To: Design team
Subject: Pneumatic lift-assist manipulator for crate handling

Operators on our packing lines lift, turn and empty filled plastic crates by hand. We want a floor-mounted, hand-guided pneumatic manipulator that carries the crate while the operator steers it. Our own automation team will build about 40 a year for the group's plants.

What it must do
- Carry a 40 kg crate, contents included. The crates are 480 mm long over their end ribs, 385 wide and 290 high. The end walls stand 15 mm in from the ribs, and the ribs' undersides are 220 mm above the base.
- Reach at least 2.1 m from the mounting axis to the crate's middle, at every height and on every side, without winding up its air line.
- Pick crates off the floor and raise them at least 600 mm when it stands on that floor. On a plinth, total vertical travel must be at least 1.0 m.
- Turn the crate at least 280° at the tool, and tip it 90° sideways under the operator's control.
- Need no more than 50 N of hand force, raising or lowering at 0.2 m/s.

Site
- Works air at 6 bar, regulated to 5. There is no electrical supply at the stations.
- Indoors, dusty, two shifts, about 40 crates an hour.
- Ducts hang 2.2 m above the floor. The foot must fit a 400 mm circle on concrete.
- Our hoist takes 250 kg.

Safety
- If air fails or a tube bursts, the load stays where it is. A hanging crate cannot be released. If the load is lost, the arm must not fly up.
- EN 14238 applies.

Cost
- Aim for EUR 14,000 a machine in parts and shop hours.

The designer's answer:

**What the arm has to hold up**

The crate weighs 392 N, but the arm also carries its own tool. I allow 28 kg for the clamp, 22 for the drop tube with its drive and 11 for the forearm. With the crate 2.54 m out, the moment at the column is about 2,330 Nm, an estimate to be confirmed when the parts are weighed. Forty crates an hour over two shifts is some 160,000 crates a year, each with a few slow part-turns, so static load and friction govern the bearings, not speed.

**Under the ducts, and level all the way**

A rope balancer on an overhead rail would hit the ducts, and a rope can't hold a crate steady while it is tipped. I choose a column, a 1,200 mm parallelogram and a level 850 mm forearm with a vertical elbow. The parallelogram keeps the forearm level, so elbow and wrist swing freely without running downhill. At 30° up the elbow's top is at 1211 + 600 + 140 = 1,951 mm. Reach to the crate is then 20 + 1,039 + 20 + 850 + 447 = 2,376 mm.

The tool hangs on a drop tube, with its tilt axis 807 mm below the forearm's top. An adjustable buffer stops the links at 5.2° down, where the clamp clears the floor by 6 mm. On a plinth the buffer is screwed back and the links have their full ±30°.

**One pressure for one load**

A counterweight on a 240 mm lever would need about 585 kg for the loaded arm, and would be wrong once the crate is set down. An air cylinder changes its pull with pressure. A 140 mm bore with a 36 mm rod pulls 1,438 N per bar. Through the 1200:240 lever that is 287 N per bar at the tool, so the 40 kg crate costs 1.4 bar. I estimate 2.6 bar for the empty tool and 4 bar loaded, which leaves 1 bar in hand.

The cylinder hangs almost upright behind the column. Its lever arm therefore shrinks with the cosine of the lift angle, as the load's does, and the two agree within about 1.5 % over the travel. At the ends the arm is 207 mm, so 5 bar gives 1,490 Nm against about 1,200 needed.

**Links, pins and the bow of the long pins**

The overhung forearm and tool put about 1,050 Nm on the elbow. Over pins 100 mm apart that is 10.5 kN of horizontal force. The 60 x 3.2 mm square tubes suit this: where the lower link's cheek plates end, 1,150 N x 0.83 m on 12.4 cm³ gives 77 MPa, plus 15 MPa of thrust. The forearm, in the same tube, sees about 80 MPa.

At the top of the swing the lower head pin carries about 17 kN. It spans 192 mm between the head's sides, and a 25 mm pin leans 0.3° at its bearings (378 Nm x 55 mm / EI). Needle bearings would run on their edges there, so the head has spherical roller bearings. The elbow's pins span only 72 mm and lean about 0.04°, and there compact needle bearings do. Plain bushes at all four pins would add friction that the operator feels.

**Three swivels**

Each swivel has two taper roller bearings back to back. At the column their cups stand 130 mm apart, so each takes at most 2,330 / 0.13 = 18 kN, against a static rating near 100 kN. The 55 mm spindle sees 143 MPa in S355. The elbow's 45 mm spindle sees 1,030 Nm / 8.9 cm³ = 115 MPa, in C45.

The operator swings these joints, so they have no motors. Air-pressed shoes in V grooves stop drift while the lift is locked. The groove's flanks stand at 25°, so the shoes come free up to a friction of tan 25° = 0.466. The slew turns without end because air passes through a rotary union and the hollow spindle. Elbow and wrist have stops 320° apart.

The column is 127 x 4.5 mm tube. It sees 45 MPa, and its bending lets the crate down about 6 mm.

**Holding and tipping the crate**

Friction alone would let a wet crate slip, so folded tabs stand under the ribs. The pads open to 540 mm and could close to 440. The crate's walls stop them at 450, with each rib lying 12 mm over its tab. On the floor stop the tabs' tops are at 215 mm, 5 mm under the ribs. A 63 mm cylinder pulls the sliding jaw with 1,400 N at 5 bar.

An 80 mm cylinder on a 105 mm crank tips the clamp. Its weakest torque is 2,268 N x 0.058 m = 131 Nm. The whole 68 kg lying 100 mm off the axis would need 67 Nm. The crate then rests on the fixed jaw, not on the sliding one.

**When the air goes**

A spring-applied lock grips the lift rod with 11.5 kN, twice the 5.75 kN of load; one of 7 kN would leave only a fifth in hand. I allow 84 mm of height for its stronger springs, to be confirmed by its maker. The cylinder's trunnion hangs 486 mm below the lower head pin, which leaves 6 mm free above the lock at the top of the swing. An air fuse and a holding valve sit at the cylinder's port. With no electricity, seventeen air logic valves in a box on the head do the sequencing. The jaws open only when the lift cylinder's pressure shows that crate or clamp rests on something.

**Made forty at a time**

Castings would need patterns paid for by 40 machines a year. The cost aim points to laser-cut S235 plate and sawn tube, welded, with turned bosses and catalogue cylinders. Welding distorts, so bearing seats and pin holes are bored afterwards. The head's floor has milled edges 192 mm apart that set the width, and the sides are screwed to it before welding. Shims of 0 to 3 mm a side take up the forks' errors. Most weldments are painted; most small loose pieces are zinc plated.

**Hoses, assembly and service**

One 20 mm bundle runs inside the lower link and the forearm, through 70 x 30 mm slots with grommets. It leaves the tubes only to loop round the joints.

The slew unit is built on the bench and bolted to the column. Links, lift cylinder, elbow, forearm, drop tube, brakes and clamp follow, then the hoses. The swivel nuts are set from the spindle's end. The valve box has a screwed door, and the air inlet can be locked off.

**Check against the brief**

- Payload 40 kg: met by calculation at both ends of travel, 1,490 Nm for 1,200; but the regulator that fills the cylinder is set to 4.2 bar, which gives 1,250, and must be set higher if the tool proves heavier than estimated; proof load to be tested.
- Crate: size met, 450 mm between pads that close to 440. The 5 mm under the ribs at floor level aren't shown to last: stretched out, the empty arm bends the column alone by about 3.5 mm at the tool. If the floor stop is set in that pose, the tabs rise by most of this when the arm folds in. All the sag must be worked out, and the tabs lowered to suit.
- Reach 2.1 m on every side: met, 2.38 m at the ends of the lift, 2.54 m level.
- Travel: met from the floor, 709 mm. Missed on a plinth under the ducts, which leave room for 249 mm of plinth and so for 709 + 249 = 958 mm; clear of them it is 1,200 mm.
- Turn and tip: met, 320° for 280°, and 90°.
- Hand force: missed on paper near the top of the lift, still to be measured. Within 100 mm of the height at which the crate was balanced, the moving air takes 15 N, the lift cylinder's smooth seals 15 at most and the error of balance 15. At a friction of 0.1 the plain bush in the cylinder's rod eye takes another 9 N at the top and those at its trunnions 3, which gives 15 + 15 + 15 + 9 + 3 = 57 N. The rod eye needs needle bearings like the elbow's, which leave 48, too near 50 to count on; common seals take 25 and would make that 58. Missed by hand farther off: a full crate can be 2.5 %, some 29 N, out of balance there, which makes 68, or 61 with the needle bearings. So long moves go by the up and down buttons, which drive the arm by air and balance it anew. The buyer must say whether that will do; if not, the cylinder's geometry must cut the 29 N to well under 18.
- Air only, no electricity: met.
- Duty: not shown. Each crate adds some 34 MPa where the cheek plates end, 160,000 times a year; the fatigue of welds and spindle shoulders must be worked out, then tested.
- Dust: the column's swivel is sealed, but elbow and wrist only from below, so their tops need seals too; link bearings packed with grease; the jaw's open guide to be tested.
- Ducts: met on the floor, 1,951 mm of 2,200. Missed on a plinth of the 490 mm that the full travel needs, where the elbow's top reaches 2.44 m. The drop tube must be 70 mm shorter: a 225 mm plinth then gives 709 + 70 + 225 = 1,004 mm, with that top at 2,176 mm. Where handle, hoses and tilt cylinder then go has still to be worked out: the cylinder's rod is all in when the crate is level, so its mount must rise by the 70 mm too, into the hoses' room. The 24 mm left under the ducts must be checked with a lost load, as each millimetre that the upper stop's pad gives lifts the elbow by 8.
- Foot: met, 330 mm in the 400 mm circle.
- Mass: estimated at 198 kg, possibly 30 kg more, which makes 228 of the hoist's 250; to be weighed, and lifted in two parts if over.
- Air failure, burst tube, release and lost load: provided for at the lift, the jaws and the tilt, to be tested. I expect a leap of about 100 mm before the lock bites, which the buyer has yet to allow. With plain throttles at the tilt cylinder, a tube torn between it and its valve would let a tipped crate swing. So its two ports have pilot-operated check valves with a bleed screw, and the tilt valve has a vented centre so that they shut. The 67 Nm on the 58 mm lever is 1,155 N, which 2.5 bar of shut-in air holds.
- EN 14238: to be assessed.
- Cost: not costed; parts and hours must be priced against the EUR 14,000 before release. Laser-cut weldments and catalogue air parts serve it.

The two release buttons are 60 mm apart, so they are no two-hand control in the standard's sense. That stays open until the assessment to EN 14238; if it asks for more, they must be moved apart. One hand on both can open the jaws only when crate or clamp rests on something, as long as the landing valve's 2.3 bar stays under the weighed tool's pressure.

Weak spots still open: the wrist's stop needs a buffer. The swivel brakes need stored air, unlike the lift lock, so a torn tube frees them; springs must apply them instead. The sliding jaw's bushes may leave only about 850 N at the pads, and whether that holds a wet, tipped crate must be worked out.

**A drop tube too long for the plinth, and a stiff rod eye**

The model that follows doesn't have the shorter drop tube or the rod eye's needle bearings yet, nor the other changes called for above. All must follow before the series.

design.py (build123d, millimetres) builds the pieces and their assembly, and ends with product, the parts list, where each made piece names the folder of its shop programs. Part 1 of 5:

FILE: design.py
"""Pneumatic lift assist manipulator: column, slewing head, parallelogram, forearm, drop tube and a tipping crate clamp."""
import math
from functools import cache

from build123d import *


# ---------------------------------------------------------------- pose and ranges
SLEW, LIFT, ELBOW, WRIST = -110.3, -3, 25.7, 84.6
LIFT_SWING, SWIVEL_SWING, TILT_SWING = 30, 160, 90
LIFT_FLOOR = -5.2  # the floor stop is set to hold the clamp 6 above the floor on which the column stands
ELBOW_MIDDLE = -12  # the elbow's swing lies to the right, as the jaws point to the left of the forearm
PAYLOAD_KG = 40

# ---------------------------------------------------------------- shop standards
PITCH = {3: 0.5, 4: 0.7, 5: 0.8, 6: 1, 8: 1.25, 10: 1.5, 12: 1.75, 16: 1.5, 20: 1.5, 30: 1.5, 32: 1.5, 35: 1.5, 55: 2, 9.73: 0.907,
         13.16: 1.337, 20.96: 1.814}
CLEAR = {3: 3.4, 4: 4.5, 5: 5.5, 6: 6.6, 8: 9, 10: 11, 12: 13.5}
CORE = {3: 2.5, 4: 3.3, 5: 4.2, 6: 5, 8: 6.8, 10: 8.5, 12: 10.2, 20: 18.5, 13.16: 11.8}
G18, G14, G12 = 9.73, 13.16, 20.96  # ISO 228 pipe threads G1/8, G1/4 and G1/2
EDGE = 0.6  # lead-in on turned edges
SLIP = 0.04  # play of a pilot or a pin in its bore
SEAT_FIT, CUP_FIT, PIN_FIT = 0.02, 0.04, 0.02  # interference of an inner ring (m6), an outer ring (P7), and a dowel or drawn cup (N7)
SEAT_PLAY, BALL_FIT = 0.02, 0.01  # play of an inner ring that a nut or screw draws up (g6), and interference of a ball or spherical bearing's outer ring (M7)
WELD_PLAY = 0.4  # play of a piece that is welded into a cut hole
FLANGE_PLAY, HUB_PLAY = 0.2, 0.1  # play of the pilot in the column's flange, and of a keyed shaft in its hub
GROMMET_HOLE, GROMMET_BORE, BUNDLE_HOLE, BUNDLE_BORE, PANEL_HOLE = 16, 11, 28, 22, 10.5
VENT, VENT_AT = 3, 55  # vent of a closed tube, and how far from its end

# ---------------------------------------------------------------- base and column
FLOOR_D, FLOOR_T, ANCHOR_R, ANCHOR_H = 330, 20, 145, 38
FOOT_D, FOOT_T, FOOT_BOLT_R, FOOT_BORE = 250, 20, 103, 100
COLUMN_D, COLUMN_WALL = 127, 4.5
FLANGE_D, FLANGE_T, FLANGE_BOLT_R, FLANGE_Z = 200, 18, 82, 764  # FLANGE_Z: the joint between the two flanges
FLANGE_BOLT_TURN, COLUMN_GUSSET_TURN = 25, 65
COLUMN_Z = FLOOR_T + FOOT_T
COLUMN_L = FLANGE_Z - FLANGE_T - COLUMN_Z
FOOT_GUSSET = (52, 200, 8)  # width, height, thickness
FLANGE_GUSSET = (30, 36, 6)
AIR_TURN, AIR_Z, AIR_PAD = 81, 450, (50, 40, 10)  # air unit behind the column, 28 below the lift cylinder that passes over it
AIR_HOLE_TURN, AIR_HOLE_Z = 116, 290
AIR_SCREWS = [(-15, 0), (15, 0)]

# ---------------------------------------------------------------- swivel bearings: bore, outside, width, cup width, roller, rollers
SLEW_BEARING = (55, 100, 22.75, 18, 10, 20)  # 30211
ELBOW_BEARING = (45, 68, 15, 12, 5.4, 26)  # 32909
WRIST_BEARING = (30, 55, 17, 13, 5.8, 19)  # 32006
SLEW_SEAL, ELBOW_SEAL, WRIST_SEAL = (70, 100, 10), (52, 68, 8), (40, 55, 8)
SLEW_NUT, ELBOW_NUT, WRIST_NUT = (55, 75, 12), (35, 52, 11), (30, 45, 9)
ELBOW_WASHER = (56, 35.2, 5)  # between the elbow's cone and its nut, whose socket of 60 goes into the 68 that the elbow's box leaves
SLEW_ROOT, ARM_ROOT = 1.5, 1  # radius at a spindle's shoulder, the largest that its cone clears

SLEW_PILOT, SLEW_BOTTOM, SLEW_TOP, SLEW_BORE = 112, 726, 920, 88
SLEW_CUPS = (752, 882)  # backs of the two cups
SLEW_END, PORT_DEPTH = 714, 12
SLEW_RELIEF = (730, 734)  # behind the nut's thread
SLEW_PLATE_D, SLEW_PLATE_T, SLEW_PLATE_BOLT_R, SLEW_SPIGOT = 180, 18, 72, 50
WELD_BEVEL = 7  # the spindle passes through its plate: a bevel weld on top, dressed flush, and a fillet of that throat below
GREASE_Z = 845

# ---------------------------------------------------------------- brakes
GROOVE_ANGLE, SHOE_TRAVEL, SHOE_ROOT_GAP, BRACKET_T = 25, 3, 2, 20  # the shoes free themselves up to a friction of 0.46
SLEW_WHEEL = (160, SLEW_PILOT, 28, 20, 16)  # outside, bore, width, groove's width and depth
ELBOW_WHEEL = (124, 80, 20, 15, 11)
WRIST_WHEEL = (76, WRIST_SEAL[0], 20, 15, 11)
SLEW_WHEEL_Z, ELBOW_WHEEL_Z, WRIST_WHEEL_Z = 890, -141, -125
SLEW_BRAKE = (50, 64, 50, 45, 20, 6)  # bore, body, hole pitch, length, rod, screw
ARM_BRAKE, ARM_BRACKET_W = (40, 52, 40, 35, 16, 5), 54  # at the elbow and at the wrist
BRAKE_ROD_OUT, BRAKE_STUD, BRAKE_GAP = 7, 16, 8
SLEW_SHOE_D, ARM_SHOE_D = 24, 20
SHOE_GUIDE_D, SHOE_GUIDE_L = 36, 40
BRACKET_LUG, BRACKET_LUG_SCREWS = (34, 50, 15), [(-2, -14), (-2, 14)]  # the slew brake's bracket is screwed under the head's floor by it
DOG_SCREW, DOG_POINT_D, DOG_POINT_IN = 8, 5.5, 3.5  # the elbow wheel's screws reach into the housing, as the stop acts through them

# ---------------------------------------------------------------- head: x ahead, y to the left, z from the floor
HEAD_HALF, HEAD_T, HEAD_FRONT, HEAD_REAR, HEAD_BOTTOM, HEAD_TOP = 105, 9, 127, -300, 948, 1408
HEAD_IN = HEAD_HALF - HEAD_T
HEAD_SPAN = 2 * HEAD_IN  # of what is welded between the sides
HEAD_BROW, HEAD_CROWN, HEAD_CORNER = 1305, -30, 70
DECK_Z, DECK_T, DECK_REAR, DECK_THREAD = 950, 20, -95, 13
DECK_SCREWS = [105 - 45 * k for k in range(5)]
DECK_DOWELS = [sum(pair) / 2 for pair in (DECK_SCREWS[:2], DECK_SCREWS[-2:])]  # they carry the arm's moment into the floor
DECK_DOWEL, DECK_DOWEL_L, DECK_DOWEL_DEPTH = 10, 24, 17
FRONT_GAP = 2  # the front plate stands clear of the floor and of the slew brake's bracket
SLEW_BRACKET_X = HEAD_FRONT + FRONT_GAP
BRACKET_LUG_X = SLEW_BRACKET_X - BRACKET_LUG[0] / 2
FRONT_T, FRONT_TOP, SLOT_W, SLOT_BOTTOM = 6, 1240, 78, 1006
PIVOT_X, PIVOT_Z, PIVOT_PITCH = 20, 1211, 100
COVER_T, COVER_FRONT, COVER_BOTTOM, COVER_SINK, COVER_SCREW_Y = 1.5, -60, 1000, 2, 60
BAR, BAR_THREAD = 16, 14
TIE_BAR = (0, 1365)
COVER_BARS = [(HEAD_REAR + COVER_SINK + COVER_T + BAR / 2, z) for z in (1026, 1328)]
TRUNNION_X, TRUNNION_Z, TRUNNION_D, TRUNNION_BUSH_L = -190, 725, 30, 15
TRUNNION_PLAY = 1.5  # on each side of a strap, for the thickness of rolled plate
STRAP_W, STRAP_T, STRAP_TOP, STRAP_EYE_D = 70, 16, 1006, 90
STRAP_SCREWS = [(x, z) for x in (-18, 18) for z in (965, 990)]
STOP_AT, STOP_BAR, STOP_PAD = 130, (50, 20), (50, 56, 12)  # upper lift stop
BUFFER_AT, BUFFER_D, BUFFER_H, BUFFER_R, BUFFER_STUD = 100, 44, 16, 25, (16, 85)  # lower lift stop: a domed buffer on a stud
BOX_FRONT, BOX_W, BOX_D, BOX_BOTTOM, BOX_H, BOX_T, BOX_LIP = -5, 200, 155, 1012, 315, 1.5, 18
BOX_X, BOX_Z = BOX_FRONT - BOX_W / 2, BOX_BOTTOM + BOX_H / 2
BOX_SCREWS = [(x, z) for x in (-70, 70) for z in (-128, 128)]
BOX_INLET, BOX_INLET_D = (45, -102), 24
BOX_GLAND, BUNDLE_BUSH = (115, 72), (32, 38, 24)  # out from the head and up from the box's middle; its thread, flange and bore
BOX_OUTLETS, BOX_REAR_Z = (-60, -32), -52  # tubes to the holding valve and to the reservoir
BOX_SIGNALS = [(-85, 26 - 28 * k) for k in range(5)]  # tubes through the box's back into the head
SIDE_WINDOW, SIDE_WINDOW_X = (118, 210), -38  # in the head's side, behind the box
DOOR_SCREWS = [(x, z) for x in (-BOX_W / 2 + 11, BOX_W / 2 - 11) for z in (-120, 120)]
PANEL, PANEL_GAP = (160, 280, 3), 8
REGULATOR, RELAY, TANK, MEMORY_TANK = (35, 80), (50, 90), (60, 130), (40, 90)  # body and height
PRESET_REGULATORS, RELAY_REGULATOR, MEMORY_TANK_AT = [(-55, 62), (-13, 62)], (44, 62), (-50, -38)
RESERVOIR = (-250, 1150)  # on the head's side, behind the box
MANIFOLD, MANIFOLD_Z, MANIFOLD_PORTS, PORT_PITCH = (124, 20, 20), 125, 7, 15
LOGIC_W, LOGIC_H, LOGIC_PITCH, LOGIC_EAR = 14, 20, 9.5, 4  # a logic valve is as long as its ports need
LOGIC_VALVES = {  # place on the panel, and ports from left to right
    "Float": ((7, 0), "out pilot in"), "Supply": ((55, 0), "out in sense"),
    "Empty": ((7, -15), "in out pilot"), "Leap": ((55, -15), "sense out in"),
    "Shuttle": ((7, -30), "out raise lower"), "Start": ((55, -30), "out set in"),
    "Landing": ((7, -45), "sense out in"), "Ready": ((55, -45), "centred out button"),
    "Release": ((7, -60), "out in pilot"), "Load": ((55, -60), "in pilot out"),
    "Relief": ((-9, -75), "in exhaust"), "Drive": ((44, -75), "raise lower up pilot down"),
    "Brake": ((-50, -93), "in lock shoes pilot"), "Mode": ((6, -93), "up release in pilot"),
    "Clamp": ((-10, -108), "in shut cap rod open"),
    "Memory": ((-30, -128), "tank fill vent raise lower"), "Trim": ((33, -128), "tank heavy light fill")}

# ---------------------------------------------------------------- links
LINK_L, TUBE, TUBE_WALL, TUBE_R = 1200, 60, 3.2, 6
BOSS_D, HEAD_BOSS_L, COPE = 60, 144, 16
PIN_D, PIN_SCREW, PIN_THREAD, PIN_WASHER = 25, 8, 16, (34, 4)
NEEDLE, THRUST = (25, 32, 20), (44, 2)  # at the elbow: HN2520, and the thrust washer that covers it
NEEDLE_SEAT = (NEEDLE[1] - PIN_FIT, NEEDLE[2] + 0.5)
SPHERICAL, SPHERICAL_RACE_D, SPHERICAL_ROWS_W = (25, 52, 18), 48, 14  # at the head: 22205, which follows the bow of the long pins
SPHERICAL_SEAT = (SPHERICAL[1] - BALL_FIT, SPHERICAL[2])
INNER_ABUTMENT, OUTER_ABUTMENT, CAGE_ROOM = 31, 46, 1  # the shoulders at its two rings, and their length
HEAD_RECESS, COLLAR_GAP = 8, 0.3  # it lies below the boss's end, and the spacer's collar closes the bore as a gap seal
ELBOW_RECESS_D, ELBOW_RECESS = THRUST[0] + 0.2, 1.5  # in a boss's ends, for the thrust washer
SPACER_D = 34
LINK_PLAY, END_PLAY = 0.3, 0.2  # end play of a link, and at a turned shoulder
# Shims DIN 988 25 x 35 are picked at assembly, 0 to 3 a side, so a welded fork may be 3 off its width. Those inside the fork set the link's end play;
# those outside fill the pin's overhang, so that its screws don't draw the fork in. A pack is drawn as one ring of its mean thickness
SHIM_D, SHIM_T = 35, 1.5
LEVER, CHEEK_T, CHEEK_FRONT, CHEEK_HALF, CHEEK_WAIST, TAIL_L = 240, 6, 370, 27, 46, 160  # lever and tail
TAIL_WALL, TAIL_R = 6, 9  # the tail strikes the lift stops
HOSE_SLOT, LINK_SLOTS = (70, 30), (290, 1060)
LIFT_BORE, LIFT_CAP, LIFT_CAP_T, LIFT_ENDS, LIFT_TIE, LIFT_ROD, LIFT_EYE_L = 140, 160, 40, (-210, 195), 64, 36, 75
LIFT_PISTON, LIFT_ROD_L = 65, 386
LIFT_GLAND, LIFT_LOCK, LOCK_CARTRIDGE, SENSE_Y = (66, 12), (100, 84), (75, 160), 35  # rod lock and sensing ports
LOCK_FLOAT, LOCK_POSTS, LOCK_VALVE_Y = 3, [(-35, 35), (35, -35)], 29  # the lock floats that far each way on two posts
LOCK_POST, LOCK_POST_THREAD = (16, 10.5, LIFT_LOCK[1] + 2 * LOCK_FLOAT), 18
LOCK_SPRING, LOCK_SPRING_FREE, LOCK_SPRING_RATE = (24, 18, 24), 29, 25  # outside, inside and fitted length; N/mm
LOCK_POCKET = LOCK_SPRING[2] - LOCK_FLOAT
FUSE_L, FUSE_AF, FUSE_THREAD = 32, 27, (12, 14)  # male and female thread
HOLDING_VALVE, HOLDING_NECK = (30, 66, 32), 5
HOLDING_PORTS = {"pilot": (-20, 4), "relay": (0, 12), "tank": (20, 8)}  # place and tube
LIFT_STROKE = LIFT_ENDS[1] - LIFT_ENDS[0] - 2 * LIFT_CAP_T - LIFT_PISTON
END_WASHER = (46, 6)

# ---------------------------------------------------------------- trip valves: z is from the tip of the free plunger
TRIP_VALVE, TRIP_OUT, TRIP_TRAVEL = (16, 10, 40), 8, 4  # body, what the plunger stands out, and its travel; it switches at 1.5
TRIP_PLUNGER, TRIP_COLLAR, TRIP_PORT_BOSS = (6, 10), (7, 2), 3
TRIP_PORTS, TRIP_SCREWS, TRIP_THREAD = ("free", "in", "pressed"), (-31, -41), 7.5
CAM_R, CAM_LIFT, CAM_T, CAM_BORE = 40, 2.5, 10, BOSS_D + 0.3  # the height cam on the lower link's boss, set to suit the site
CAM_RAMP, CAM_LOBE_END, CAM_SCREW_TURN = (4, 14), 70, 45  # lift angles; the valve opens at 10, with the tilt axis 420 above the floor
VALVE_PAD = (30, 20, 25)
CAM_Y = VALVE_PAD[2] + TRIP_VALVE[1] / 2 - HEAD_IN

# ---------------------------------------------------------------- elbow: from its axis, at the height of the lower pin
ELBOW_BACK, ELBOW_HALF, ELBOW_T, ELBOW_FRONT, ELBOW_REAR, ELBOW_BOTTOM, ELBOW_TOP = 20, 46, 10, 40, -52, -78, 140
ELBOW_IN = ELBOW_HALF - ELBOW_T
ELBOW_BOSS_L = 2 * (ELBOW_IN - SHIM_T - THRUST[1] + ELBOW_RECESS) - LINK_PLAY
HOOD_R, HOOD_T, HOOD_TAIL = 42, 3, 12
ELBOW_FLANGE_D, ELBOW_FLANGE_T, ELBOW_BOLT_R, ELBOW_PILOT = 128, 12, 53, 76
ELBOW_JOINT = ELBOW_BOTTOM - ELBOW_FLANGE_T
ELBOW_CUPS, ELBOW_HOUSING_END, ELBOW_BORE, ELBOW_RELIEF, ELBOW_SPINDLE_TOP = (-144, -101), -168, 62, (-87, -84), -67
DISC_D, DISC_T, DISC_BOLT_R, DISC_BOLT_TURN, SPINDLE_FLANGE_T = 124, 10, 52, 55, 12
STOP_PIN, STOP_SLEEVE, STOP_SLEEVE_BORE, STOP_BLOCK = (12, 36), (22, 17), 11.6, (20, 16)  # a pin in a urethane sleeve meets a block under the wheel

# ---------------------------------------------------------------- forearm and wrist; the wrist's z is from the forearm's top
FOREARM_L, FOREARM_Z, FOREARM_REAR, FOREARM_COPE = 850, -192, -55, 20
FOREARM_SIDE_SLOT, FOREARM_TOP_SLOT = 120, 735
FOREARM_GUSSET = (30, 54, 6)
WRIST_D, WRIST_L, WRIST_BORE, WRIST_CUPS = 68, 80, 48, (-53, -38)  # bore and cups
WRIST_RELIEF, WRIST_THREAD_END = (-25, -22), -11.5
WRIST_WAIST_D, WRIST_WAIST = 35, (-113.5, -85)  # the spindle between wheel and housing
WRIST_SEAT_TOP, WRIST_LAND = -116, -78  # ends of the wheel's seat and of the seal's land, whose top carries the lower cone on a flat of 32 to 38
CAP_GAP, CAP_T, CAP_R, CAP_SCREW_X, CAP_THREAD = 1, 11, 7, 8.5, 11
DOG_D, DOG_T, DOG_REACH, DOG_PLAY = 52, 12, 31.5, 0.3  # a dog under the cap meets a tooth in the housing
DOG_Z, DOG_ANGLE = CAP_GAP - DOG_T - END_PLAY, (180 - SWIVEL_SWING) / 2  # half the angle of dog and tooth
DOG_RACE_D, DOG_RELIEF, WRIST_STUB_D, WRIST_FLATS = 2 * DOG_REACH + 1, 3, 27, 19
WRIST_HUB_D, WRIST_FLANGE_D, WRIST_FLANGE_T, WRIST_JOINT, WRIST_BOLT_R, WRIST_SPIGOT = 44, 90, 10, -182, 35, 30
WRIST_DOWEL, DOWEL_D, DOWEL_L, DOWEL_DEPTH = (38, -107), 5, 14, 7  # radius and angle
WRIST_GUSSET, DROP_GUSSET, DROP_GUSSET_X = (20, 32, 5), (17, 42, 5), -11  # two of the upper gussets stand aside for the flange's screws

# ---------------------------------------------------------------- drop tube, handle and tilt drive: x along the jaws, y along the beam
DROP, DROP_WALL, DROP_R, BLOCK, TILT_Z = 50, 4, 5, 86, -807
DROP_TOP = WRIST_JOINT - WRIST_FLANGE_T
DROP_L = DROP_TOP - TILT_Z - BLOCK / 2
HOSE_BRACKET_Z, HOSE_BRACKET_R, HOSE_BRACKET = -250, 30, (54, 66, 44, 3)  # reach, width, height, thickness
BULKHEADS = [(-20, -21), (-20, 0), (-20, 21), (-37, -17), (-43, 0), (-37, 17)]
Y_UNION_DROP, Y_UNION_L, Y_UNION_D = 30, 30, 12  # hangs under the first bulkhead
PAD_Z, PAD, PAD_SCREWS = -351, (86, 76, 12), [(x, z) for x in (-34, 34) for z in (-25, 25)]
TILT_X, TILT_PIVOT, TILT_PLATE_END = -110, (-55, -346), -125
LUG_T, LUG_BOSS_D, CLEVIS_GAP, CLEVIS_W, CLEVIS_PIN_D = 15, 34, 28, 56, 18
TILT_CYLINDER = (80, 98, 77, 230, 25)  # bore, body, hole pitch, length, rod
CLEVIS_H, CLEVIS_T, TILT_PORTS, TILT_STROKE = 39, 10, (21, 214), 150
CRANK_R, CRANK_LEAN, CRANK_T, CRANK_X, CRANK_HUB_D, CRANK_EYE_D, CRANK_PIN_D = 105, 33, 25, -85, 58, 42, 20
KNUCKLE, KNUCKLE_L, KNUCKLE_TOE, KNUCKLE_THREAD = 32, 72, 18, 28
TILT_BEARING, BLOCK_BORE, TILT_COLLAR, KEY, KEY_SINK = (35, 62, 14), 54, 42, (10, 8, 24), 5  # 6007 and a DIN 6885 key
BEARING_FLOAT = 0.3  # behind the outer ring at the crank's end
TILT_FLANGE_X, TILT_FLANGE_T, TILT_SPIGOT = 48, 15, 30
TILT_FLANGE_NEAR, TILT_FLANGE_FAR, TILT_FLANGE_HALF = -45, 105, 38
TILT_SCREWS = [(y, z) for y in (-28, 28) for z in (-25, 25)]
LEVEL_STOP, LEVEL_STOP_X, LEVEL_STOP_Y, LEVEL_STOP_Z = (136, 31, 16), 46, 28, -93
LEVEL_SCREW, LEVEL_SCREW_L, STOP_FOOT_T = (LEVEL_STOP_X + LEVEL_STOP[2] / 2, 75), 40, 16
LEVEL_PRESS = 2  # the tilt flange presses the level valve's plunger that far
VALVE_Z, VALVE, VALVE_SCREWS = -492, (60, 34, 20), [(-4, 5), (12, 5)]
TIP_VALVE_X, TIP_PORTS, TIP_THREAD = -90, "out toggle height", 6  # behind the cylinder plate
SLEEVE_D, SLEEVE_TIES, CLAMP_SLEEVE_D, CLAMP_TIES = 16, (-53, -86), 12, (-4, -14)
SLEEVE_MIDDLE, SLEEVE_FOOT = (-62, 20, -470), (-68, 24, -540)  # behind the tilt cylinder
TIE_T, TIE_HEAD = 1, (3.6, 5)
HANDLE_D, HANDLE_WALL, HANDLE_R, HANDLE_Z, HANDLE_REACH, HANDLE_HALF = 22, 2, 40, -656, 335, 216
GRIP_CLAMP, GRIP_CLAMP_Z, GRIP_WALL, GRIP_COVER_T, GRIP_THREAD = (56, 70, 60), -662, 6, 6, 12
GRIP_SCREWS = [(y, z) for y in (-30, 30) for z in (-18, 18)]
CONTROL, CONTROL_X, CONTROL_Z, CONTROL_T, CONTROL_END_T = (42, 124, 40), -348, -661, 2, 6
CONTROL_BUTTONS, CONTROL_TOGGLES, CONTROL_SCREW_Z, CONTROL_THREAD = (45, -15), (15, -45), 13, 8

# ---------------------------------------------------------------- clamp: from the tilt axis
RAIL, RAIL_WALL, RAIL_R, FRAME_HALF, CAP_PLATE_T = 30, 2.5, 3, 77, 3
RAIL_Z, POST_L = FRAME_HALF - RAIL / 2, 2 * (FRAME_HALF - RAIL)
BEAM_X, BEAM_END, NEAR_Y, JAW_TIP = 75, 470, -255, 590  # NEAR_Y: the fixed jaw's inner face
BEAM_PLATE_W, BEAM_POST_Y = 90, 60
WEB_W, WEB_T, WEB_SINK = 76, 4, 2
SLOT_PLATES, JAW_SLOT, JAW_SLOT_Z = ((308, 112), (JAW_TIP - CAP_PLATE_T - RAIL - 84, 84)), (52, 22), 23
TAB_X, TAB_W, TAB_TOP, TAB_DEPTH, TAB_T, TAB_PAD = 447, 82, 112, 12, 2.5, (70, 130, 3)  # pad
SLIDING_TAB_DEPTH = 38  # the pads close from 540 to 440, on the recessed end walls of a crate of 480 to 500
CORNER_GUSSET = (68, 108, 6)
LOCATOR_X, LOCATOR, LOCATOR_SCREWS = 222, (110, 184, 28, 3), (276, 315)
RIVET_NUT_HOLE, RIVET_NUT_HEAD, RIVET_NUT_L, RIVET_NUT_THREAD = 7, (7.9, 0.6), 11.9, 5.5  # M5
SEAT_T, SEAT_W = 10, 40
SEAT_X = BEAM_X + RAIL + SEAT_T
GUIDE_D, GUIDE_Z, GUIDE_H, SUPPORT_Y, SUPPORT_PITCH = 20, 67, 31, (188, 450), 42  # SK20 supports
BUSH_Y, BUSH, BUSH_H, BUSH_PITCH = 372, (54, 96, 41), 21, (40, 70)  # SC20 long housings
CARRIAGE_X, CARRIAGE_T, CARRIAGE_L, CARRIAGE_HALF = SEAT_X + GUIDE_H + BUSH_H, 10, 110, 97
FACING, FACED_FROM = 2, GUIDE_Z - BUSH[0] / 2 - 2  # the guide seats, and the carriage under its bushes, are faced after welding
CARRIAGE_HOLES = [(BUSH_Y + y, 0) for y in (-42, 42)]
JAW_ROOT = CARRIAGE_X + CARRIAGE_T
ARM, ARM_WALL, ARM_R, ARM_END = 50, 3.2, 5, 520  # the sliding jaw's arm
JAW_PLATE = (300, 110, 6)  # its length
FAR_Y = BUSH_Y - ARM / 2 - JAW_PLATE[2]
JAW_GUSSET, ARM_WEB = (50, 44, 6), (108, 26, 6)
CLAMP_CYLINDER, CLAMP_X, CLAMP_Z, CLAMP_REAR, CLAMP_STROKE = (63, 77, 60, 155, 20), 165, 10, -80, 100
CLAMP_FRONT, CLAMP_PORTS, CLAMP_SCREW = CLAMP_REAR + CLAMP_CYLINDER[3], (18, 143), 10
FOOT_ANGLE, FOOT_SCREW = (35, 4, 80), 23
PULL_LUG, PULL_LUG_Y, FLOAT_L, TAP_RELIEF = (52, 52, 16), 250, 60, (10, 18)

LOW, HIGH = (Align.CENTER, Align.CENTER, Align.MIN), (Align.CENTER, Align.CENTER, Align.MAX)
X, Y, Z = Vector(1, 0, 0), Vector(0, 1, 0), Vector(0, 0, 1)


# ================================================================ sketches and features that recur
def aim(origin, z, x=None):
    """A place whose z, and if given whose x, point along those directions."""
    return Plane(origin, x_dir=x, z_dir=z).location


def polar(r, angle):
    return r * math.cos(math.radians(angle)), r * math.sin(math.radians(angle))


def ring(r, count, start=0):
    return [polar(r, start + 360 * k / count) for k in range(count)]


def row(count, pitch=PORT_PITCH):
    return [pitch * (k - (count - 1) / 2) for k in range(count)]


def square(pitch):
    return [(x, y) for x in (-pitch / 2, pitch / 2) for y in (-pitch / 2, pitch / 2)]


def near(shapes, point):
    return shapes.sort_by_distance(point)[0]


def half_section(points, edge=EDGE, root=None):
    """The half section (r, z) of a round piece, with a lead-in on its outer corners; root is an inner corner and its radius."""
    corners = list(zip(points[-1:] + points[:-1], points, points[1:] + points[:1]))
    turning = sum(a[0] * b[1] - b[0] * a[1] for a, b, _ in corners)
    outline = []
    for a, b, c in corners:
        back, on = Vector(a) - Vector(b), Vector(c) - Vector(b)
        size = min(edge, 0.4 * back.length, 0.4 * on.length)
        if edge and b[0] > 0 and on.cross(back).Z * turning > 0 and abs(back.dot(on)) < 1e-6:
            outline += [tuple(Vector(b) + way.normalized() * size)[:2] for way in (back, on)]
        else:
            outline.append(b)
    with BuildSketch(Plane.XZ) as sketch:
        Polygon(*(outline if turning > 0 else outline[::-1]), align=None)
        if root:
            fillet(near(sketch.vertices(), root[0]), root[1])
    return sketch.sketch


def steps(*rows):
    """Corners of a stepped outline from rows of (diameter, from, to)."""
    return [(d / 2, z) for d, *ends in rows for z in ends]


def drilled(places, d, depth, core=None, beyond=0):
    """Blind holes that go in against each place's z and end in the drill's point; with a core, the tap drill goes on beyond."""
    tip = (core or d) / 2
    outline = [(0, 0), (d / 2, 0), (d / 2, -depth)] + ([(tip, -depth), (tip, -depth - beyond)] if core else [])
    hole = revolve(half_section(outline + [(0, -depth - beyond - 0.6 * tip)], 0), Axis.Z, mode=Mode.PRIVATE)
    with Locations(*places):
        add(hole, mode=Mode.SUBTRACT)


def tapped(places, d, depth):
    drilled(places, d, depth, CORE[d], math.ceil(3 * PITCH[d]))


def reamed(places, d, depth):
    """Blind dowel holes; the reamer stops short of the drill's point."""
    drilled(places, d, depth - 0.5, round(d - 0.2, 1), 0.5)


def lead_in(part, d):
    """Chamfers a plate's holes of that diameter on its underside."""
    chamfer([e for e in part.edges().filter_by(GeomType.CIRCLE).group_by(Axis.Z)[0] if abs(2 * e.radius - d) < 1e-3], EDGE)


def pierced(places, d, depth):
    """Holes through one wall, going in against each place's z."""
    with Locations(*places):
        Cylinder(d / 2, depth, align=HIGH, mode=Mode.SUBTRACT)


def holes(points, d):
    """Round holes in the open sketch."""
    with Locations(*points):
        Circle(d / 2, mode=Mode.SUBTRACT)


def radial(r, z, angles):
    return [aim((*polar(r, a), z), (*polar(1, a), 0), Z) for a in angles]


def tube_section(side, wall, r, plane=Plane.XY):
    with BuildSketch(plane) as sketch:
        RectangleRounded(side, side, r)
        RectangleRounded(side - 2 * wall, side - 2 * wall, max(r - wall, 0.5), mode=Mode.SUBTRACT)
    return sketch.sketch


def folded_section(points, t, r, plane=Plane.XY):
    """The section of sheet that is folded along its middle line through the points, with inside radius r."""
    with BuildSketch(plane) as sketch:
        with BuildLine() as middle:
            FilletPolyline(*points, radius=r + t / 2)
        trace(middle.line, line_width=t)
    return sketch.sketch


def sleeve(outside, bore, length, edge=EDGE):
    with BuildPart() as part:
        revolve(half_section(steps((outside, 0, length), (bore, length, 0)), edge), Axis.Z)
    return part.part


def plate(w, h, t, *patterns, r=0):
    """A centred plate with patterns of (points, hole diameter)."""
    with BuildPart() as part:
        with BuildSketch():
            RectangleRounded(w, h, r) if r else Rectangle(w, h)
            for points, d in patterns:
                holes(points, d)
        extrude(amount=t)
    return part.part


def disc(d, t, *patterns):
    with BuildPart() as part:
        with BuildSketch():
            Circle(d / 2)
            for points, size in patterns:
                holes(points, size)
        extrude(amount=t)
    return part.part


def gusset(w, h, t, nose=3, toe=3, clip=0):
    """A gusset with its legs along x and y, its tips and its heel cut off."""
    with BuildPart() as part:
        with BuildSketch():
            Polygon(*([(0, clip), (clip, 0)] if clip else [(0, 0)]), (w, 0), (w, toe), (nose, h), (0, h), align=None)
        extrude(amount=t)
    return part.part


CENTRE = [(0, 0)]


# ================================================================ base and column
def make_floor_plate():
    return disc(FLOOR_D, FLOOR_T, (ring(ANCHOR_R, 8), CLEAR[12]), (ring(FOOT_BOLT_R, 4, 45), 12), (CENTRE, 2 * FOOT_BORE - 40))


def make_foot_flange():
    return disc(FOOT_D, FOOT_T, (ring(FOOT_BOLT_R, 4, 45), CLEAR[12]), (CENTRE, FOOT_BORE))


def make_column():
    with BuildPart() as part:
        with BuildSketch():
            Circle(COLUMN_D / 2)
            Circle(COLUMN_D / 2 - COLUMN_WALL, mode=Mode.SUBTRACT)
        extrude(amount=COLUMN_L)
        pierced(radial(COLUMN_D / 2, AIR_HOLE_Z - COLUMN_Z, [AIR_HOLE_TURN]), GROMMET_HOLE, 2 * COLUMN_WALL)
    return part.part


def make_foot_gusset():
    return gusset(*FOOT_GUSSET, nose=10, toe=36, clip=8)


def make_flange_gusset():
    return gusset(*FLANGE_GUSSET, clip=6)


def make_column_flange():
    return disc(FLANGE_D, FLANGE_T, (ring(FLANGE_BOLT_R, 6), 12), (CENTRE, SLEW_PILOT))


def make_air_pad():
    return plate(*AIR_PAD, (AIR_SCREWS, 6), r=3)


def make_housing_flange():
    return disc(FLANGE_D, FLANGE_T, (ring(FLANGE_BOLT_R, 6), CLEAR[12]), (CENTRE, SLEW_PILOT - FLANGE_PLAY + WELD_PLAY))


def make_slew_housing():
    seat, shoulder, wheel = SLEW_BEARING[1] - CUP_FIT, FLANGE_Z + FLANGE_T, SLEW_WHEEL_Z - SLEW_WHEEL[2] / 2
    with BuildPart() as part:
        revolve(half_section(steps((SLEW_PILOT - FLANGE_PLAY, SLEW_BOTTOM, shoulder), (COLUMN_D, shoulder, wheel), (SLEW_PILOT - SLIP, wheel, SLEW_TOP),
                                   (seat, SLEW_TOP, SLEW_CUPS[1]), (SLEW_BORE, SLEW_CUPS[1], SLEW_CUPS[0]), (seat, SLEW_CUPS[0], SLEW_BOTTOM))), Axis.Z)
        pierced(radial(COLUMN_D / 2, GREASE_Z, [AIR_TURN]), 6, COLUMN_D / 2 - SLEW_BORE / 2 + 1)  # grease nipple
    return part.part


def make_slew_spindle():
    d, _, width = SLEW_BEARING[:3]
    high = SLEW_CUPS[1] + width
    with BuildPart() as part:
        revolve(half_section(steps((d, SLEW_END, SLEW_RELIEF[0]), (d - 3, *SLEW_RELIEF), (d - SEAT_PLAY, SLEW_RELIEF[1], SLEW_CUPS[0]),
                                   (d - 1, SLEW_CUPS[0] + 2, SLEW_CUPS[1] - 2), (d + SEAT_FIT, SLEW_CUPS[1], high), (SLEW_SEAL[0], high, DECK_Z),
                                   (SLEW_SPIGOT - SLIP, DECK_Z, DECK_Z + 10), (CORE[G14], DECK_Z + 10, SLEW_END)), 1, ((d / 2, high), SLEW_ROOT)), Axis.Z)
        pierced([aim((0, 0, DECK_Z + 10), Z), aim((0, 0, SLEW_END), -Z)], G14, PORT_DEPTH)
    return part.part


def make_spindle_plate():
    with BuildPart() as part:
        with BuildSketch():
            Circle(SLEW_PLATE_D / 2)
            holes(ring(SLEW_PLATE_BOLT_R, 6), CLEAR[10])
            holes(CENTRE, SLEW_SEAL[0] + WELD_PLAY)
        extrude(amount=SLEW_PLATE_T)
        chamfer(near(part.edges().filter_by(GeomType.CIRCLE), (0, 0, SLEW_PLATE_T)), WELD_BEVEL)
    return part.part


# ================================================================ brakes
def groove_half(wheel, depth):
    """Half the width of a brake wheel's groove at that depth."""
    return wheel[3] / 2 - depth * math.tan(math.radians(GROOVE_ANGLE))


def brake_wheel(wheel, screws, size=6):
    d, bore, width, _, depth = wheel
    r, lip, root = d / 2, groove_half(wheel, 0), groove_half(wheel, depth)
    with BuildPart() as part:
        revolve(half_section([(bore / 2, -width / 2), (r, -width / 2), (r, -lip), (r - depth, -root), (r - depth, root), (r, lip), (r, width / 2),
                              (bore / 2, width / 2)]), Axis.Z)
        pierced(radial(r, 0, screws), size, r - bore / 2 + 1)
    return part.part


SLEW_SET_SCREWS, ELBOW_SET_SCREWS, WRIST_SET_SCREWS = (50, 170, 290), (60, 120, 240, 300), (-105, 15)


def make_slew_wheel():
    return brake_wheel(SLEW_WHEEL, SLEW_SET_SCREWS)


def make_elbow_wheel():
    return brake_wheel(ELBOW_WHEEL, ELBOW_SET_SCREWS, DOG_SCREW)


def make_wrist_wheel():
    return brake_wheel(WRIST_WHEEL, WRIST_SET_SCREWS)


def brake_shoe(wheel, d, gap):
    """A plunger whose cone wedges into the groove; gap is from the wheel's rim to the bracket."""
    bite = wheel[4] - SHOE_ROOT_GAP
    length, tip = gap + BRACKET_T - BRAKE_ROD_OUT + bite - SHOE_TRAVEL, groove_half(wheel, bite)
    r = d / 2 - 0.05
    with BuildPart() as part:
        revolve(half_section([(0, 0), (r, 0), (r, length - (r - tip) / math.tan(math.radians(GROOVE_ANGLE))), (tip, length), (0, length)]), Axis.Z)
        tapped([aim((0, 0, 0), -Z)], 8, BRAKE_STUD + 2)
    return part.part


def make_slew_shoe():
    return brake_shoe(SLEW_WHEEL, SLEW_SHOE_D, SLEW_BRACKET_X - SLEW_WHEEL[0] / 2)


def make_arm_shoe():
    return brake_shoe(ELBOW_WHEEL, ARM_SHOE_D, BRAKE_GAP)


def brake_bracket(brake, shoe, w, below, above):
    with BuildPart() as part:
        with BuildSketch():
            with Locations((0, (above - below) / 2)):
                Rectangle(w, above + below)
            holes(CENTRE, shoe)
            holes(square(brake[2]), brake[5])
        extrude(amount=BRACKET_T)
    return part.part


def make_slew_bracket():
    return brake_bracket(SLEW_BRAKE, SLEW_SHOE_D, 66, 33, 93)


def make_shoe_guide():
    return sleeve(SHOE_GUIDE_D, SLEW_SHOE_D, SHOE_GUIDE_L)


def make_bracket_lug():
    return plate(*BRACKET_LUG, (BRACKET_LUG_SCREWS, 8))


def make_elbow_bracket():
    return brake_bracket(ARM_BRAKE, ARM_SHOE_D, ARM_BRACKET_W, ELBOW_WHEEL_Z - FOREARM_Z, ARM_BRACKET_W / 2)


def make_wrist_bracket():
    return brake_bracket(ARM_BRAKE, ARM_SHOE_D, ARM_BRACKET_W, ARM_BRACKET_W / 2, -WRIST_WHEEL_Z - TUBE)


# ================================================================ head
def tank_lugs(tank, at=(0, 0)):
    return [(at[0] + x, at[1]) for x in row(2, tank[0] + 10)]


RESERVOIR_SCREWS = tank_lugs(TANK, RESERVOIR)


def head_side(valve_side):
    with BuildPart() as part:
        with BuildSketch() as outline:
            Polygon((HEAD_REAR, HEAD_BOTTOM), (HEAD_FRONT, HEAD_BOTTOM), (HEAD_FRONT, HEAD_BROW), (HEAD_CROWN, HEAD_TOP), (HEAD_REAR, HEAD_TOP), align=None)
            for corner, r in (((HEAD_REAR, HEAD_TOP), HEAD_CORNER), ((HEAD_CROWN, HEAD_TOP), 100), ((HEAD_FRONT, HEAD_BROW), 60)):
                fillet(near(outline.vertices(), corner), r)
            holes([(PIVOT_X, PIVOT_Z + k * PIVOT_PITCH) for k in (0, 1)], PIN_D)
            holes([(x, DECK_Z + DECK_T / 2) for x in DECK_SCREWS], CLEAR[8])
            holes([(x, DECK_Z + DECK_T / 2) for x in DECK_DOWELS], DECK_DOWEL - PIN_FIT)
            holes([TIE_BAR, *COVER_BARS], CLEAR[6])
            holes([(TRUNNION_X + x, z) for x, z in STRAP_SCREWS], 8)
            if valve_side:
                holes([(BOX_X + x, BOX_Z + z) for x, z in BOX_SCREWS], 6)
                holes([(BOX_X + BOX_INLET[0], BOX_Z + BOX_INLET[1])], BOX_INLET_D)
                holes(RESERVOIR_SCREWS, 4)
                with Locations((BOX_X + SIDE_WINDOW_X, BOX_Z)):
                    RectangleRounded(*SIDE_WINDOW, 12, mode=Mode.SUBTRACT)
        extrude(amount=HEAD_T)
        lead_in(part, PIN_D)
    return part.part


def make_head_side():
    return head_side(False)


def make_head_valve_side():
    return head_side(True)


def make_head_front():
    bottom = DECK_Z + DECK_T + FRONT_GAP
    with BuildPart() as part:
        with BuildSketch():
            with Locations((0, bottom)):
                Rectangle(HEAD_SPAN, FRONT_TOP - bottom, align=(Align.CENTER, Align.MIN))
            with Locations((0, SLOT_BOTTOM)):
                RectangleRounded(SLOT_W, FRONT_TOP, 8, align=(Align.CENTER, Align.MIN), mode=Mode.SUBTRACT)
        extrude(amount=FRONT_T)
    return part.part


DECK_LUG_HOLES = [(BRACKET_LUG_X + x, y) for x, y in BRACKET_LUG_SCREWS]


def make_head_floor():
    """Its milled edges set the head's width: the sides are screwed to it before they are welded, and it stays in."""
    with BuildPart() as part:
        with BuildSketch():
            with Locations((DECK_REAR, 0)):
                Rectangle(HEAD_FRONT - 0.5 - DECK_REAR, 2 * HEAD_IN, align=(Align.MIN, Align.CENTER))
            holes(CENTRE, SLEW_SPIGOT)
            holes(ring(SLEW_PLATE_BOLT_R, 6), 10)
            holes(DECK_LUG_HOLES, CLEAR[8])
        extrude(amount=DECK_T)
        tapped([aim((x, s * HEAD_IN, DECK_T / 2), s * Y) for x in DECK_SCREWS for s in (-1, 1)], 8, DECK_THREAD)
        reamed([aim((x, s * HEAD_IN, DECK_T / 2), s * Y) for x in DECK_DOWELS for s in (-1, 1)], DECK_DOWEL - PIN_FIT, DECK_DOWEL_DEPTH)
    return part.part


def make_stop_bar():
    return plate(STOP_BAR[0], HEAD_SPAN, STOP_BAR[1])


def make_buffer_bar():
    return plate(STOP_BAR[0], HEAD_SPAN, STOP_BAR[1], (CENTRE, BUFFER_STUD[0]))


VALVE_PAD_X = PIVOT_X + CAM_R - sum(TRIP_SCREWS) / 2
VALVE_PAD_HOLES = [aim((PIVOT_X + CAM_R - z - VALVE_PAD_X, 0, 0), -Z) for z in TRIP_SCREWS]


def make_valve_pad():
    with BuildPart() as part:
        Box(*VALVE_PAD, align=LOW)
        tapped(VALVE_PAD_HOLES, 4, TRIP_THREAD)
    return part.part


def make_stop_pad():
    return plate(*STOP_PAD, r=4)


BAR_L = 2 * HEAD_IN - 0.1


def make_tie_bar():
    with BuildPart() as part:
        revolve(half_section(steps((0, 0), (BAR, 0, BAR_L), (0, BAR_L))), Axis.Z)
        tapped([aim((0, 0, 0), -Z), aim((0, 0, BAR_L), Z)], 6, BAR_THREAD)
    return part.part


def make_cover_bar():
    with BuildPart() as part:
        Box(BAR, BAR, BAR_L, align=LOW)
        tapped([aim((0, 0, 0), -Z), aim((0, 0, BAR_L), Z)], 6, BAR_THREAD)
        pierced([aim((BAR / 2, 0, BAR_L / 2 + s * COVER_SCREW_Y), X) for s in (-1, 1)], 5, BAR)
    return part.part


def make_head_cover():
    back, top = HEAD_REAR + COVER_SINK + COVER_T / 2, HEAD_TOP - COVER_SINK - COVER_T / 2
    with BuildPart() as part:
        extrude(folded_section([(back, COVER_BOTTOM), (back, top), (COVER_FRONT, top)], COVER_T, HEAD_CORNER - COVER_SINK - COVER_T), HEAD_IN - 0.5, both=True)
        pierced([aim((back - COVER_T, z, s * COVER_SCREW_Y), -X) for _, z in COVER_BARS for s in (-1, 1)], CLEAR[5], 2 * COVER_T)
    return part.part


def make_strap():
    with BuildPart() as part:
        with BuildSketch() as outline:
            RectangleRounded(STRAP_W, STRAP_TOP - TRUNNION_Z, 8, align=(Align.CENTER, Align.MIN))
            Circle(STRAP_EYE_D / 2)
            fillet(outline.vertices().filter_by_position(Axis.Y, 10, STRAP_EYE_D / 2), 40)
            holes(CENTRE, TRUNNION_D + 4)
            holes([(x, z - TRUNNION_Z) for x, z in STRAP_SCREWS], CLEAR[8])
        extrude(amount=STRAP_T)
    return part.part


def make_valve_box():
    x, back, front = (BOX_W - BOX_T) / 2, BOX_T / 2, BOX_D - BOX_T / 2
    lip = BOX_W / 2 - BOX_LIP
    with BuildPart() as part:
        extrude(folded_section([(-lip, -front), (-x, -front), (-x, -back), (x, -back), (x, -front), (lip, -front)], BOX_T, BOX_T), BOX_H / 2 - BOX_T, both=True)
        pierced([aim((u, 0, z), Y) for u, z in BOX_SCREWS], CLEAR[6], BOX_T)
        pierced([aim((u, 0, z), Y) for u, z in (BOX_INLET, *BOX_SIGNALS)], GROMMET_HOLE, BOX_T)
        pierced([aim((BOX_W / 2, -BOX_GLAND[0], BOX_GLAND[1]), X)], BUNDLE_BUSH[0] + 0.5, BOX_T)
        pierced([aim((-BOX_W / 2, -BOX_GLAND[0], BOX_REAR_Z), -X)], BUNDLE_HOLE, BOX_T)
        pierced([aim((u, -BOX_D, z), -Y) for u, z in DOOR_SCREWS], 5.4, BOX_T)
    return part.part


def make_box_top():
    return plate(BOX_W, BOX_D, BOX_T, ([(0, BOX_D / 2 - BOX_GLAND[0])], PANEL_HOLE), r=2 * BOX_T)


def make_box_bottom():
    return plate(BOX_W, BOX_D, BOX_T, *[([(x, 0)], d) for x, d in zip(BOX_OUTLETS, (BUNDLE_HOLE, GROMMET_HOLE))], r=2 * BOX_T)


def make_box_door():
    return plate(BOX_W, BOX_H, BOX_T, (DOOR_SCREWS, CLEAR[4]), r=3)


def logic_holes(ports):
    """Where a logic valve with those ports has its two screws."""
    return row(2, (len(ports.split()) + 1) * LOGIC_PITCH - 1)


PANEL_SCREWS = ([(x, z + s * (REGULATOR[1] / 2 + 6)) for x, z in PRESET_REGULATORS for s in (-1, 1)]
                + [(RELAY_REGULATOR[0] + s * (RELAY[0] / 2 + 5), RELAY_REGULATOR[1] - 20) for s in (-1, 1)]
                + tank_lugs(MEMORY_TANK, MEMORY_TANK_AT))
MANIFOLD_HOLES = [(x, 0) for x in row(2, MANIFOLD[0] - 12)]
LOGIC_SCREWS = [(x + u, z) for (x, z), ports in LOGIC_VALVES.values() for u in logic_holes(ports)] + [(x, MANIFOLD_Z) for x, _ in MANIFOLD_HOLES]


def make_valve_panel():
    return plate(*PANEL, (BOX_SCREWS, CLEAR[6]), ([BOX_INLET], GROMMET_HOLE), (PANEL_SCREWS + LOGIC_SCREWS, 4), r=4)

# ================================================================ links
def coped_tube(length, far_boss, slots=(), wall=TUBE_WALL, r=TUBE_R):
    """Link tube along x, coped to the boss at x = 0 and, if it has one, to the boss at its far end."""
    with BuildPart() as part:
        extrude(tube_section(TUBE, wall, r, Plane.YZ.offset(COPE)), length - COPE * (1 + far_boss))
        with Locations(*[(x, 0, 0) for x in (0, length)[:1 + far_boss]]):
            Cylinder(BOSS_D / 2 + 0.1, TUBE, rotation=(90, 0, 0), mode=Mode.SUBTRACT)
        if slots:
            with BuildSketch(Plane.XY.offset(-TUBE / 2)):
                with Locations(*[(x, 0) for x in slots]):
                    SlotOverall(*HOSE_SLOT)
            extrude(amount=wall, mode=Mode.SUBTRACT)
        elif far_boss:
            pierced([aim((2 * VENT_AT, 0, -TUBE / 2), -Z)], VENT, wall)
    return part.part


def make_upper_link():
    return coped_tube(LINK_L, True)


def make_lower_link():
    return coped_tube(LINK_L, True, LINK_SLOTS)


def make_link_tail():
    return coped_tube(TAIL_L, False, wall=TAIL_WALL, r=TAIL_R)


def link_boss(length, *bores):
    """Bored alike from both ends, in steps of (diameter, length)."""
    half = length / 2
    z, rows = half, []
    for d, depth in bores:
        rows.append((d, z, z - depth))
        z -= depth
    with BuildPart() as part:
        revolve(half_section(steps((BOSS_D, -half, half), *rows, (PIN_D + 3, z, -z), *[(d, -low, -high) for d, high, low in rows[::-1]])), Axis.Z)
    return part.part


def make_head_boss():
    return link_boss(HEAD_BOSS_L, (SPHERICAL_SEAT[0], HEAD_RECESS + SPHERICAL_SEAT[1]), (OUTER_ABUTMENT, CAGE_ROOM))


def make_elbow_boss():
    return link_boss(ELBOW_BOSS_L, (ELBOW_RECESS_D, ELBOW_RECESS), NEEDLE_SEAT)


CAM_SCREW = radial(CAM_R, CAM_T / 2, [CAM_SCREW_TURN])[0]


def make_height_cam():
    (foot, top), lobe = CAM_RAMP, CAM_R + CAM_LIFT
    with BuildPart() as part:
        with BuildSketch():
            Polygon((0, 0), polar(CAM_R, foot - top - CAM_LOBE_END), polar(lobe, -CAM_LOBE_END), polar(2 * CAM_R, -(top + CAM_LOBE_END) / 2),
                    polar(lobe, -top), polar(CAM_R, -foot), align=None)
            Circle(lobe, mode=Mode.INTERSECT)
            Circle(CAM_R)
            holes(CENTRE, CAM_BORE)
        extrude(amount=CAM_T)
        pierced([CAM_SCREW], 5, CAM_R - CAM_BORE / 2 + 1)
    return part.part


def make_lever_cheek():
    with BuildPart() as part:
        with BuildSketch() as outline:
            Polygon((CHEEK_FRONT, CHEEK_HALF), (90, CHEEK_HALF), (0, CHEEK_WAIST), (-LEVER, CHEEK_HALF), (-LEVER, -CHEEK_HALF), (0, -CHEEK_WAIST),
                    (90, -CHEEK_HALF), (CHEEK_FRONT, -CHEEK_HALF), align=None)
            fillet(outline.vertices().filter_by_position(Axis.X, -1, 91), 60)
            with Locations((-LEVER, 0)):
                Circle(CHEEK_HALF)
            holes(CENTRE, BOSS_D + WELD_PLAY)
            holes([(-LEVER, 0)], PIN_D)
        extrude(amount=CHEEK_T)
    return part.part


def pivot_pin(d, length):
    """A ground pin that two washers and screws hold between its plates."""
    with BuildPart() as part:
        revolve(half_section(steps((0, -length / 2), (d - SLIP / 2, -length / 2, length / 2), (0, length / 2)), 1), Axis.Z)
        tapped([aim((0, 0, s * length / 2), s * Z) for s in (-1, 1)], PIN_SCREW, PIN_THREAD)
    return part.part


def make_head_pin():
    return pivot_pin(PIN_D, 2 * (HEAD_HALF + SHIM_T))


def make_elbow_pin():
    return pivot_pin(PIN_D, 2 * (ELBOW_HALF + SHIM_T))


def make_lever_pin():
    return pivot_pin(PIN_D, TUBE + 2 * (CHEEK_T + SHIM_T))


def make_pin_washer():
    return sleeve(PIN_WASHER[0], CLEAR[PIN_SCREW], PIN_WASHER[1])


def make_end_washer():
    return sleeve(END_WASHER[0], CLEAR[10], END_WASHER[1])


def make_pin_spacer():
    """Its nose bears on the inner ring; its collar covers the bearing, and rides in the boss's bore while the link is carried in."""
    collar = HEAD_RECESS - LINK_PLAY / 2
    length = collar + HEAD_IN - SHIM_T - HEAD_BOSS_L / 2
    with BuildPart() as part:
        revolve(half_section(steps((INNER_ABUTMENT, 0, CAGE_ROOM), (SPHERICAL[1] - 2 * COLLAR_GAP, CAGE_ROOM, collar), (SPACER_D, collar, length),
                                   (PIN_D + 0.2, length, 0))), Axis.Z)
    return part.part


# ================================================================ elbow, forearm and wrist
def make_elbow_side():
    with BuildPart() as part:
        with BuildSketch() as outline:
            Polygon((ELBOW_REAR, ELBOW_BOTTOM), (ELBOW_FRONT, ELBOW_BOTTOM), (ELBOW_FRONT, ELBOW_TOP), (ELBOW_REAR, ELBOW_TOP), align=None)
            fillet(near(outline.vertices(), (ELBOW_FRONT, ELBOW_TOP)), HOOD_R)
            fillet(near(outline.vertices(), (ELBOW_REAR, ELBOW_TOP)), 20)
            holes([(-ELBOW_BACK, k * PIVOT_PITCH) for k in (0, 1)], PIN_D)
        extrude(amount=ELBOW_T)
        lead_in(part, PIN_D)
    return part.part


def make_elbow_front():
    return plate(2 * ELBOW_IN, ELBOW_TOP - HOOD_R - ELBOW_BOTTOM, FRONT_T)


def make_elbow_hood():
    with BuildPart() as part:
        with BuildSketch():
            Circle(HOOD_R)
            Circle(HOOD_R - HOOD_T, mode=Mode.SUBTRACT)
            Rectangle(HOOD_R, HOOD_R, align=Align.MIN, mode=Mode.INTERSECT)
            with Locations((0, HOOD_R)):
                Rectangle(HOOD_TAIL, HOOD_T, align=Align.MAX)
        extrude(amount=ELBOW_IN, both=True)
    return part.part


def make_elbow_flange():
    return disc(ELBOW_FLANGE_D, ELBOW_FLANGE_T, (ring(ELBOW_BOLT_R, 4), 10), (CENTRE, ELBOW_PILOT))


DIMPLES = radial((ELBOW_WHEEL[1] - SLIP) / 2, ELBOW_WHEEL_Z, ELBOW_SET_SCREWS)


def make_elbow_housing():
    seat, under, wheel = ELBOW_BEARING[1] - CUP_FIT, ELBOW_JOINT - ELBOW_FLANGE_T, ELBOW_WHEEL_Z + ELBOW_WHEEL[2] / 2
    with BuildPart() as part:
        revolve(half_section(steps((ELBOW_WHEEL[1] - SLIP, ELBOW_HOUSING_END, wheel), (ELBOW_WHEEL[1] + 4, wheel, under), (ELBOW_FLANGE_D, under, ELBOW_JOINT),
                                   (ELBOW_PILOT - SLIP, ELBOW_JOINT, ELBOW_JOINT + 6),
                                   (seat, ELBOW_JOINT + 6, ELBOW_CUPS[1]), (ELBOW_BORE, ELBOW_CUPS[1], ELBOW_CUPS[0]),
                                   (seat, ELBOW_CUPS[0], ELBOW_HOUSING_END))), Axis.Z)
        pierced([Pos(x, y, ELBOW_JOINT) for x, y in ring(ELBOW_BOLT_R, 4)], CLEAR[10], ELBOW_FLANGE_T)
        drilled(DIMPLES, DOG_POINT_D + 0.2, DOG_POINT_IN)
    return part.part


DISC_TOP = FOREARM_Z + DISC_T
DISC_BOLTS = [polar(DISC_BOLT_R, a) for a in (DISC_BOLT_TURN, 180 - DISC_BOLT_TURN, 180 + DISC_BOLT_TURN, -DISC_BOLT_TURN)]
STOP_PIN_AT, STOP_PIN_HOLE = (DISC_BOLT_R, 0), STOP_PIN[0] + 0.2  # its lower end clocks the forearm's disc


def make_elbow_spindle():
    d, _, width = ELBOW_BEARING[:3]
    low, face = ELBOW_CUPS[0] - width, DISC_TOP + SPINDLE_FLANGE_T
    with BuildPart() as part:
        revolve(half_section(steps((0, DISC_TOP - 5), (d - SLIP, DISC_TOP - 5, DISC_TOP), (DISC_D, DISC_TOP, face), (ELBOW_SEAL[0], face, low),
                                   (d + SEAT_FIT, low, ELBOW_CUPS[0]), (d - SEAT_PLAY, ELBOW_CUPS[0] + 2, ELBOW_RELIEF[0]),
                                   (ELBOW_NUT[0] - 2.4, *ELBOW_RELIEF), (ELBOW_NUT[0], ELBOW_RELIEF[1], ELBOW_SPINDLE_TOP), (0, ELBOW_SPINDLE_TOP)),
                             1, ((d / 2, low), ARM_ROOT)), Axis.Z)
        pierced([Pos(x, y, face) for x, y in DISC_BOLTS], 10, SPINDLE_FLANGE_T)
        pierced([Pos(*STOP_PIN_AT, face)], STOP_PIN[0] - PIN_FIT, SPINDLE_FLANGE_T)
    return part.part


def make_elbow_washer():
    return sleeve(*ELBOW_WASHER)


def make_stop_block():
    return plate(STOP_BLOCK[0], 2 * polar(DISC_BOLT_R, SWIVEL_SWING)[1] - STOP_SLEEVE[0], STOP_BLOCK[1])


def make_forearm_disc():
    return disc(DISC_D, DISC_T, (DISC_BOLTS, CLEAR[10]), ([STOP_PIN_AT], STOP_PIN_HOLE), (CENTRE, ELBOW_BEARING[0]))


def make_forearm():
    with BuildPart() as part:
        extrude(tube_section(TUBE, TUBE_WALL, TUBE_R, Plane.YZ.offset(FOREARM_REAR)), FOREARM_L - FOREARM_COPE - FOREARM_REAR)
        with Locations((FOREARM_L, 0, 0)):
            Cylinder(WRIST_D / 2 + 0.1, TUBE, mode=Mode.SUBTRACT)
        with BuildSketch(Plane((FOREARM_TOP_SLOT, 0, TUBE / 2), x_dir=X, z_dir=Z), Plane((FOREARM_SIDE_SLOT, TUBE / 2, 0), x_dir=X, z_dir=Y)):
            SlotOverall(*HOSE_SLOT)
        extrude(amount=-TUBE_WALL, mode=Mode.SUBTRACT)
    return part.part


def make_forearm_end():
    return plate(TUBE - 2, TUBE - 2, CAP_PLATE_T, r=TUBE_R - 1)


def make_forearm_gusset():
    return gusset(*FOREARM_GUSSET)


TOOTH_RELIEFS = [[Vector(r, s * DOG_RELIEF / 2).rotate(Axis.Z, 180 + s * DOG_ANGLE) for r in (DOG_D / 2 - 1, DOG_REACH - 0.2)] for s in (-1, 1)]


def make_wrist_housing():
    seat = WRIST_BEARING[1] - CUP_FIT
    with BuildPart() as part:
        revolve(half_section(steps((WRIST_D, -WRIST_L, 0), (seat, 0, WRIST_CUPS[1]), (WRIST_BORE, WRIST_CUPS[1], WRIST_CUPS[0]),
                                   (seat, WRIST_CUPS[0], -WRIST_L))), Axis.Z)
        with BuildSketch():  # the dog's race, which leaves a tooth toward the forearm
            Circle(DOG_RACE_D / 2)
            Polygon((0, 0), *[polar(WRIST_D, 180 + s * (DOG_ANGLE + 3)) for s in (-1, 1)], align=None, mode=Mode.SUBTRACT)
            for inner, outer in TOOTH_RELIEFS:
                SlotCenterPoint((inner + outer) / 2, outer, DOG_RELIEF)
        extrude(amount=-DOG_T, mode=Mode.SUBTRACT)
    return part.part
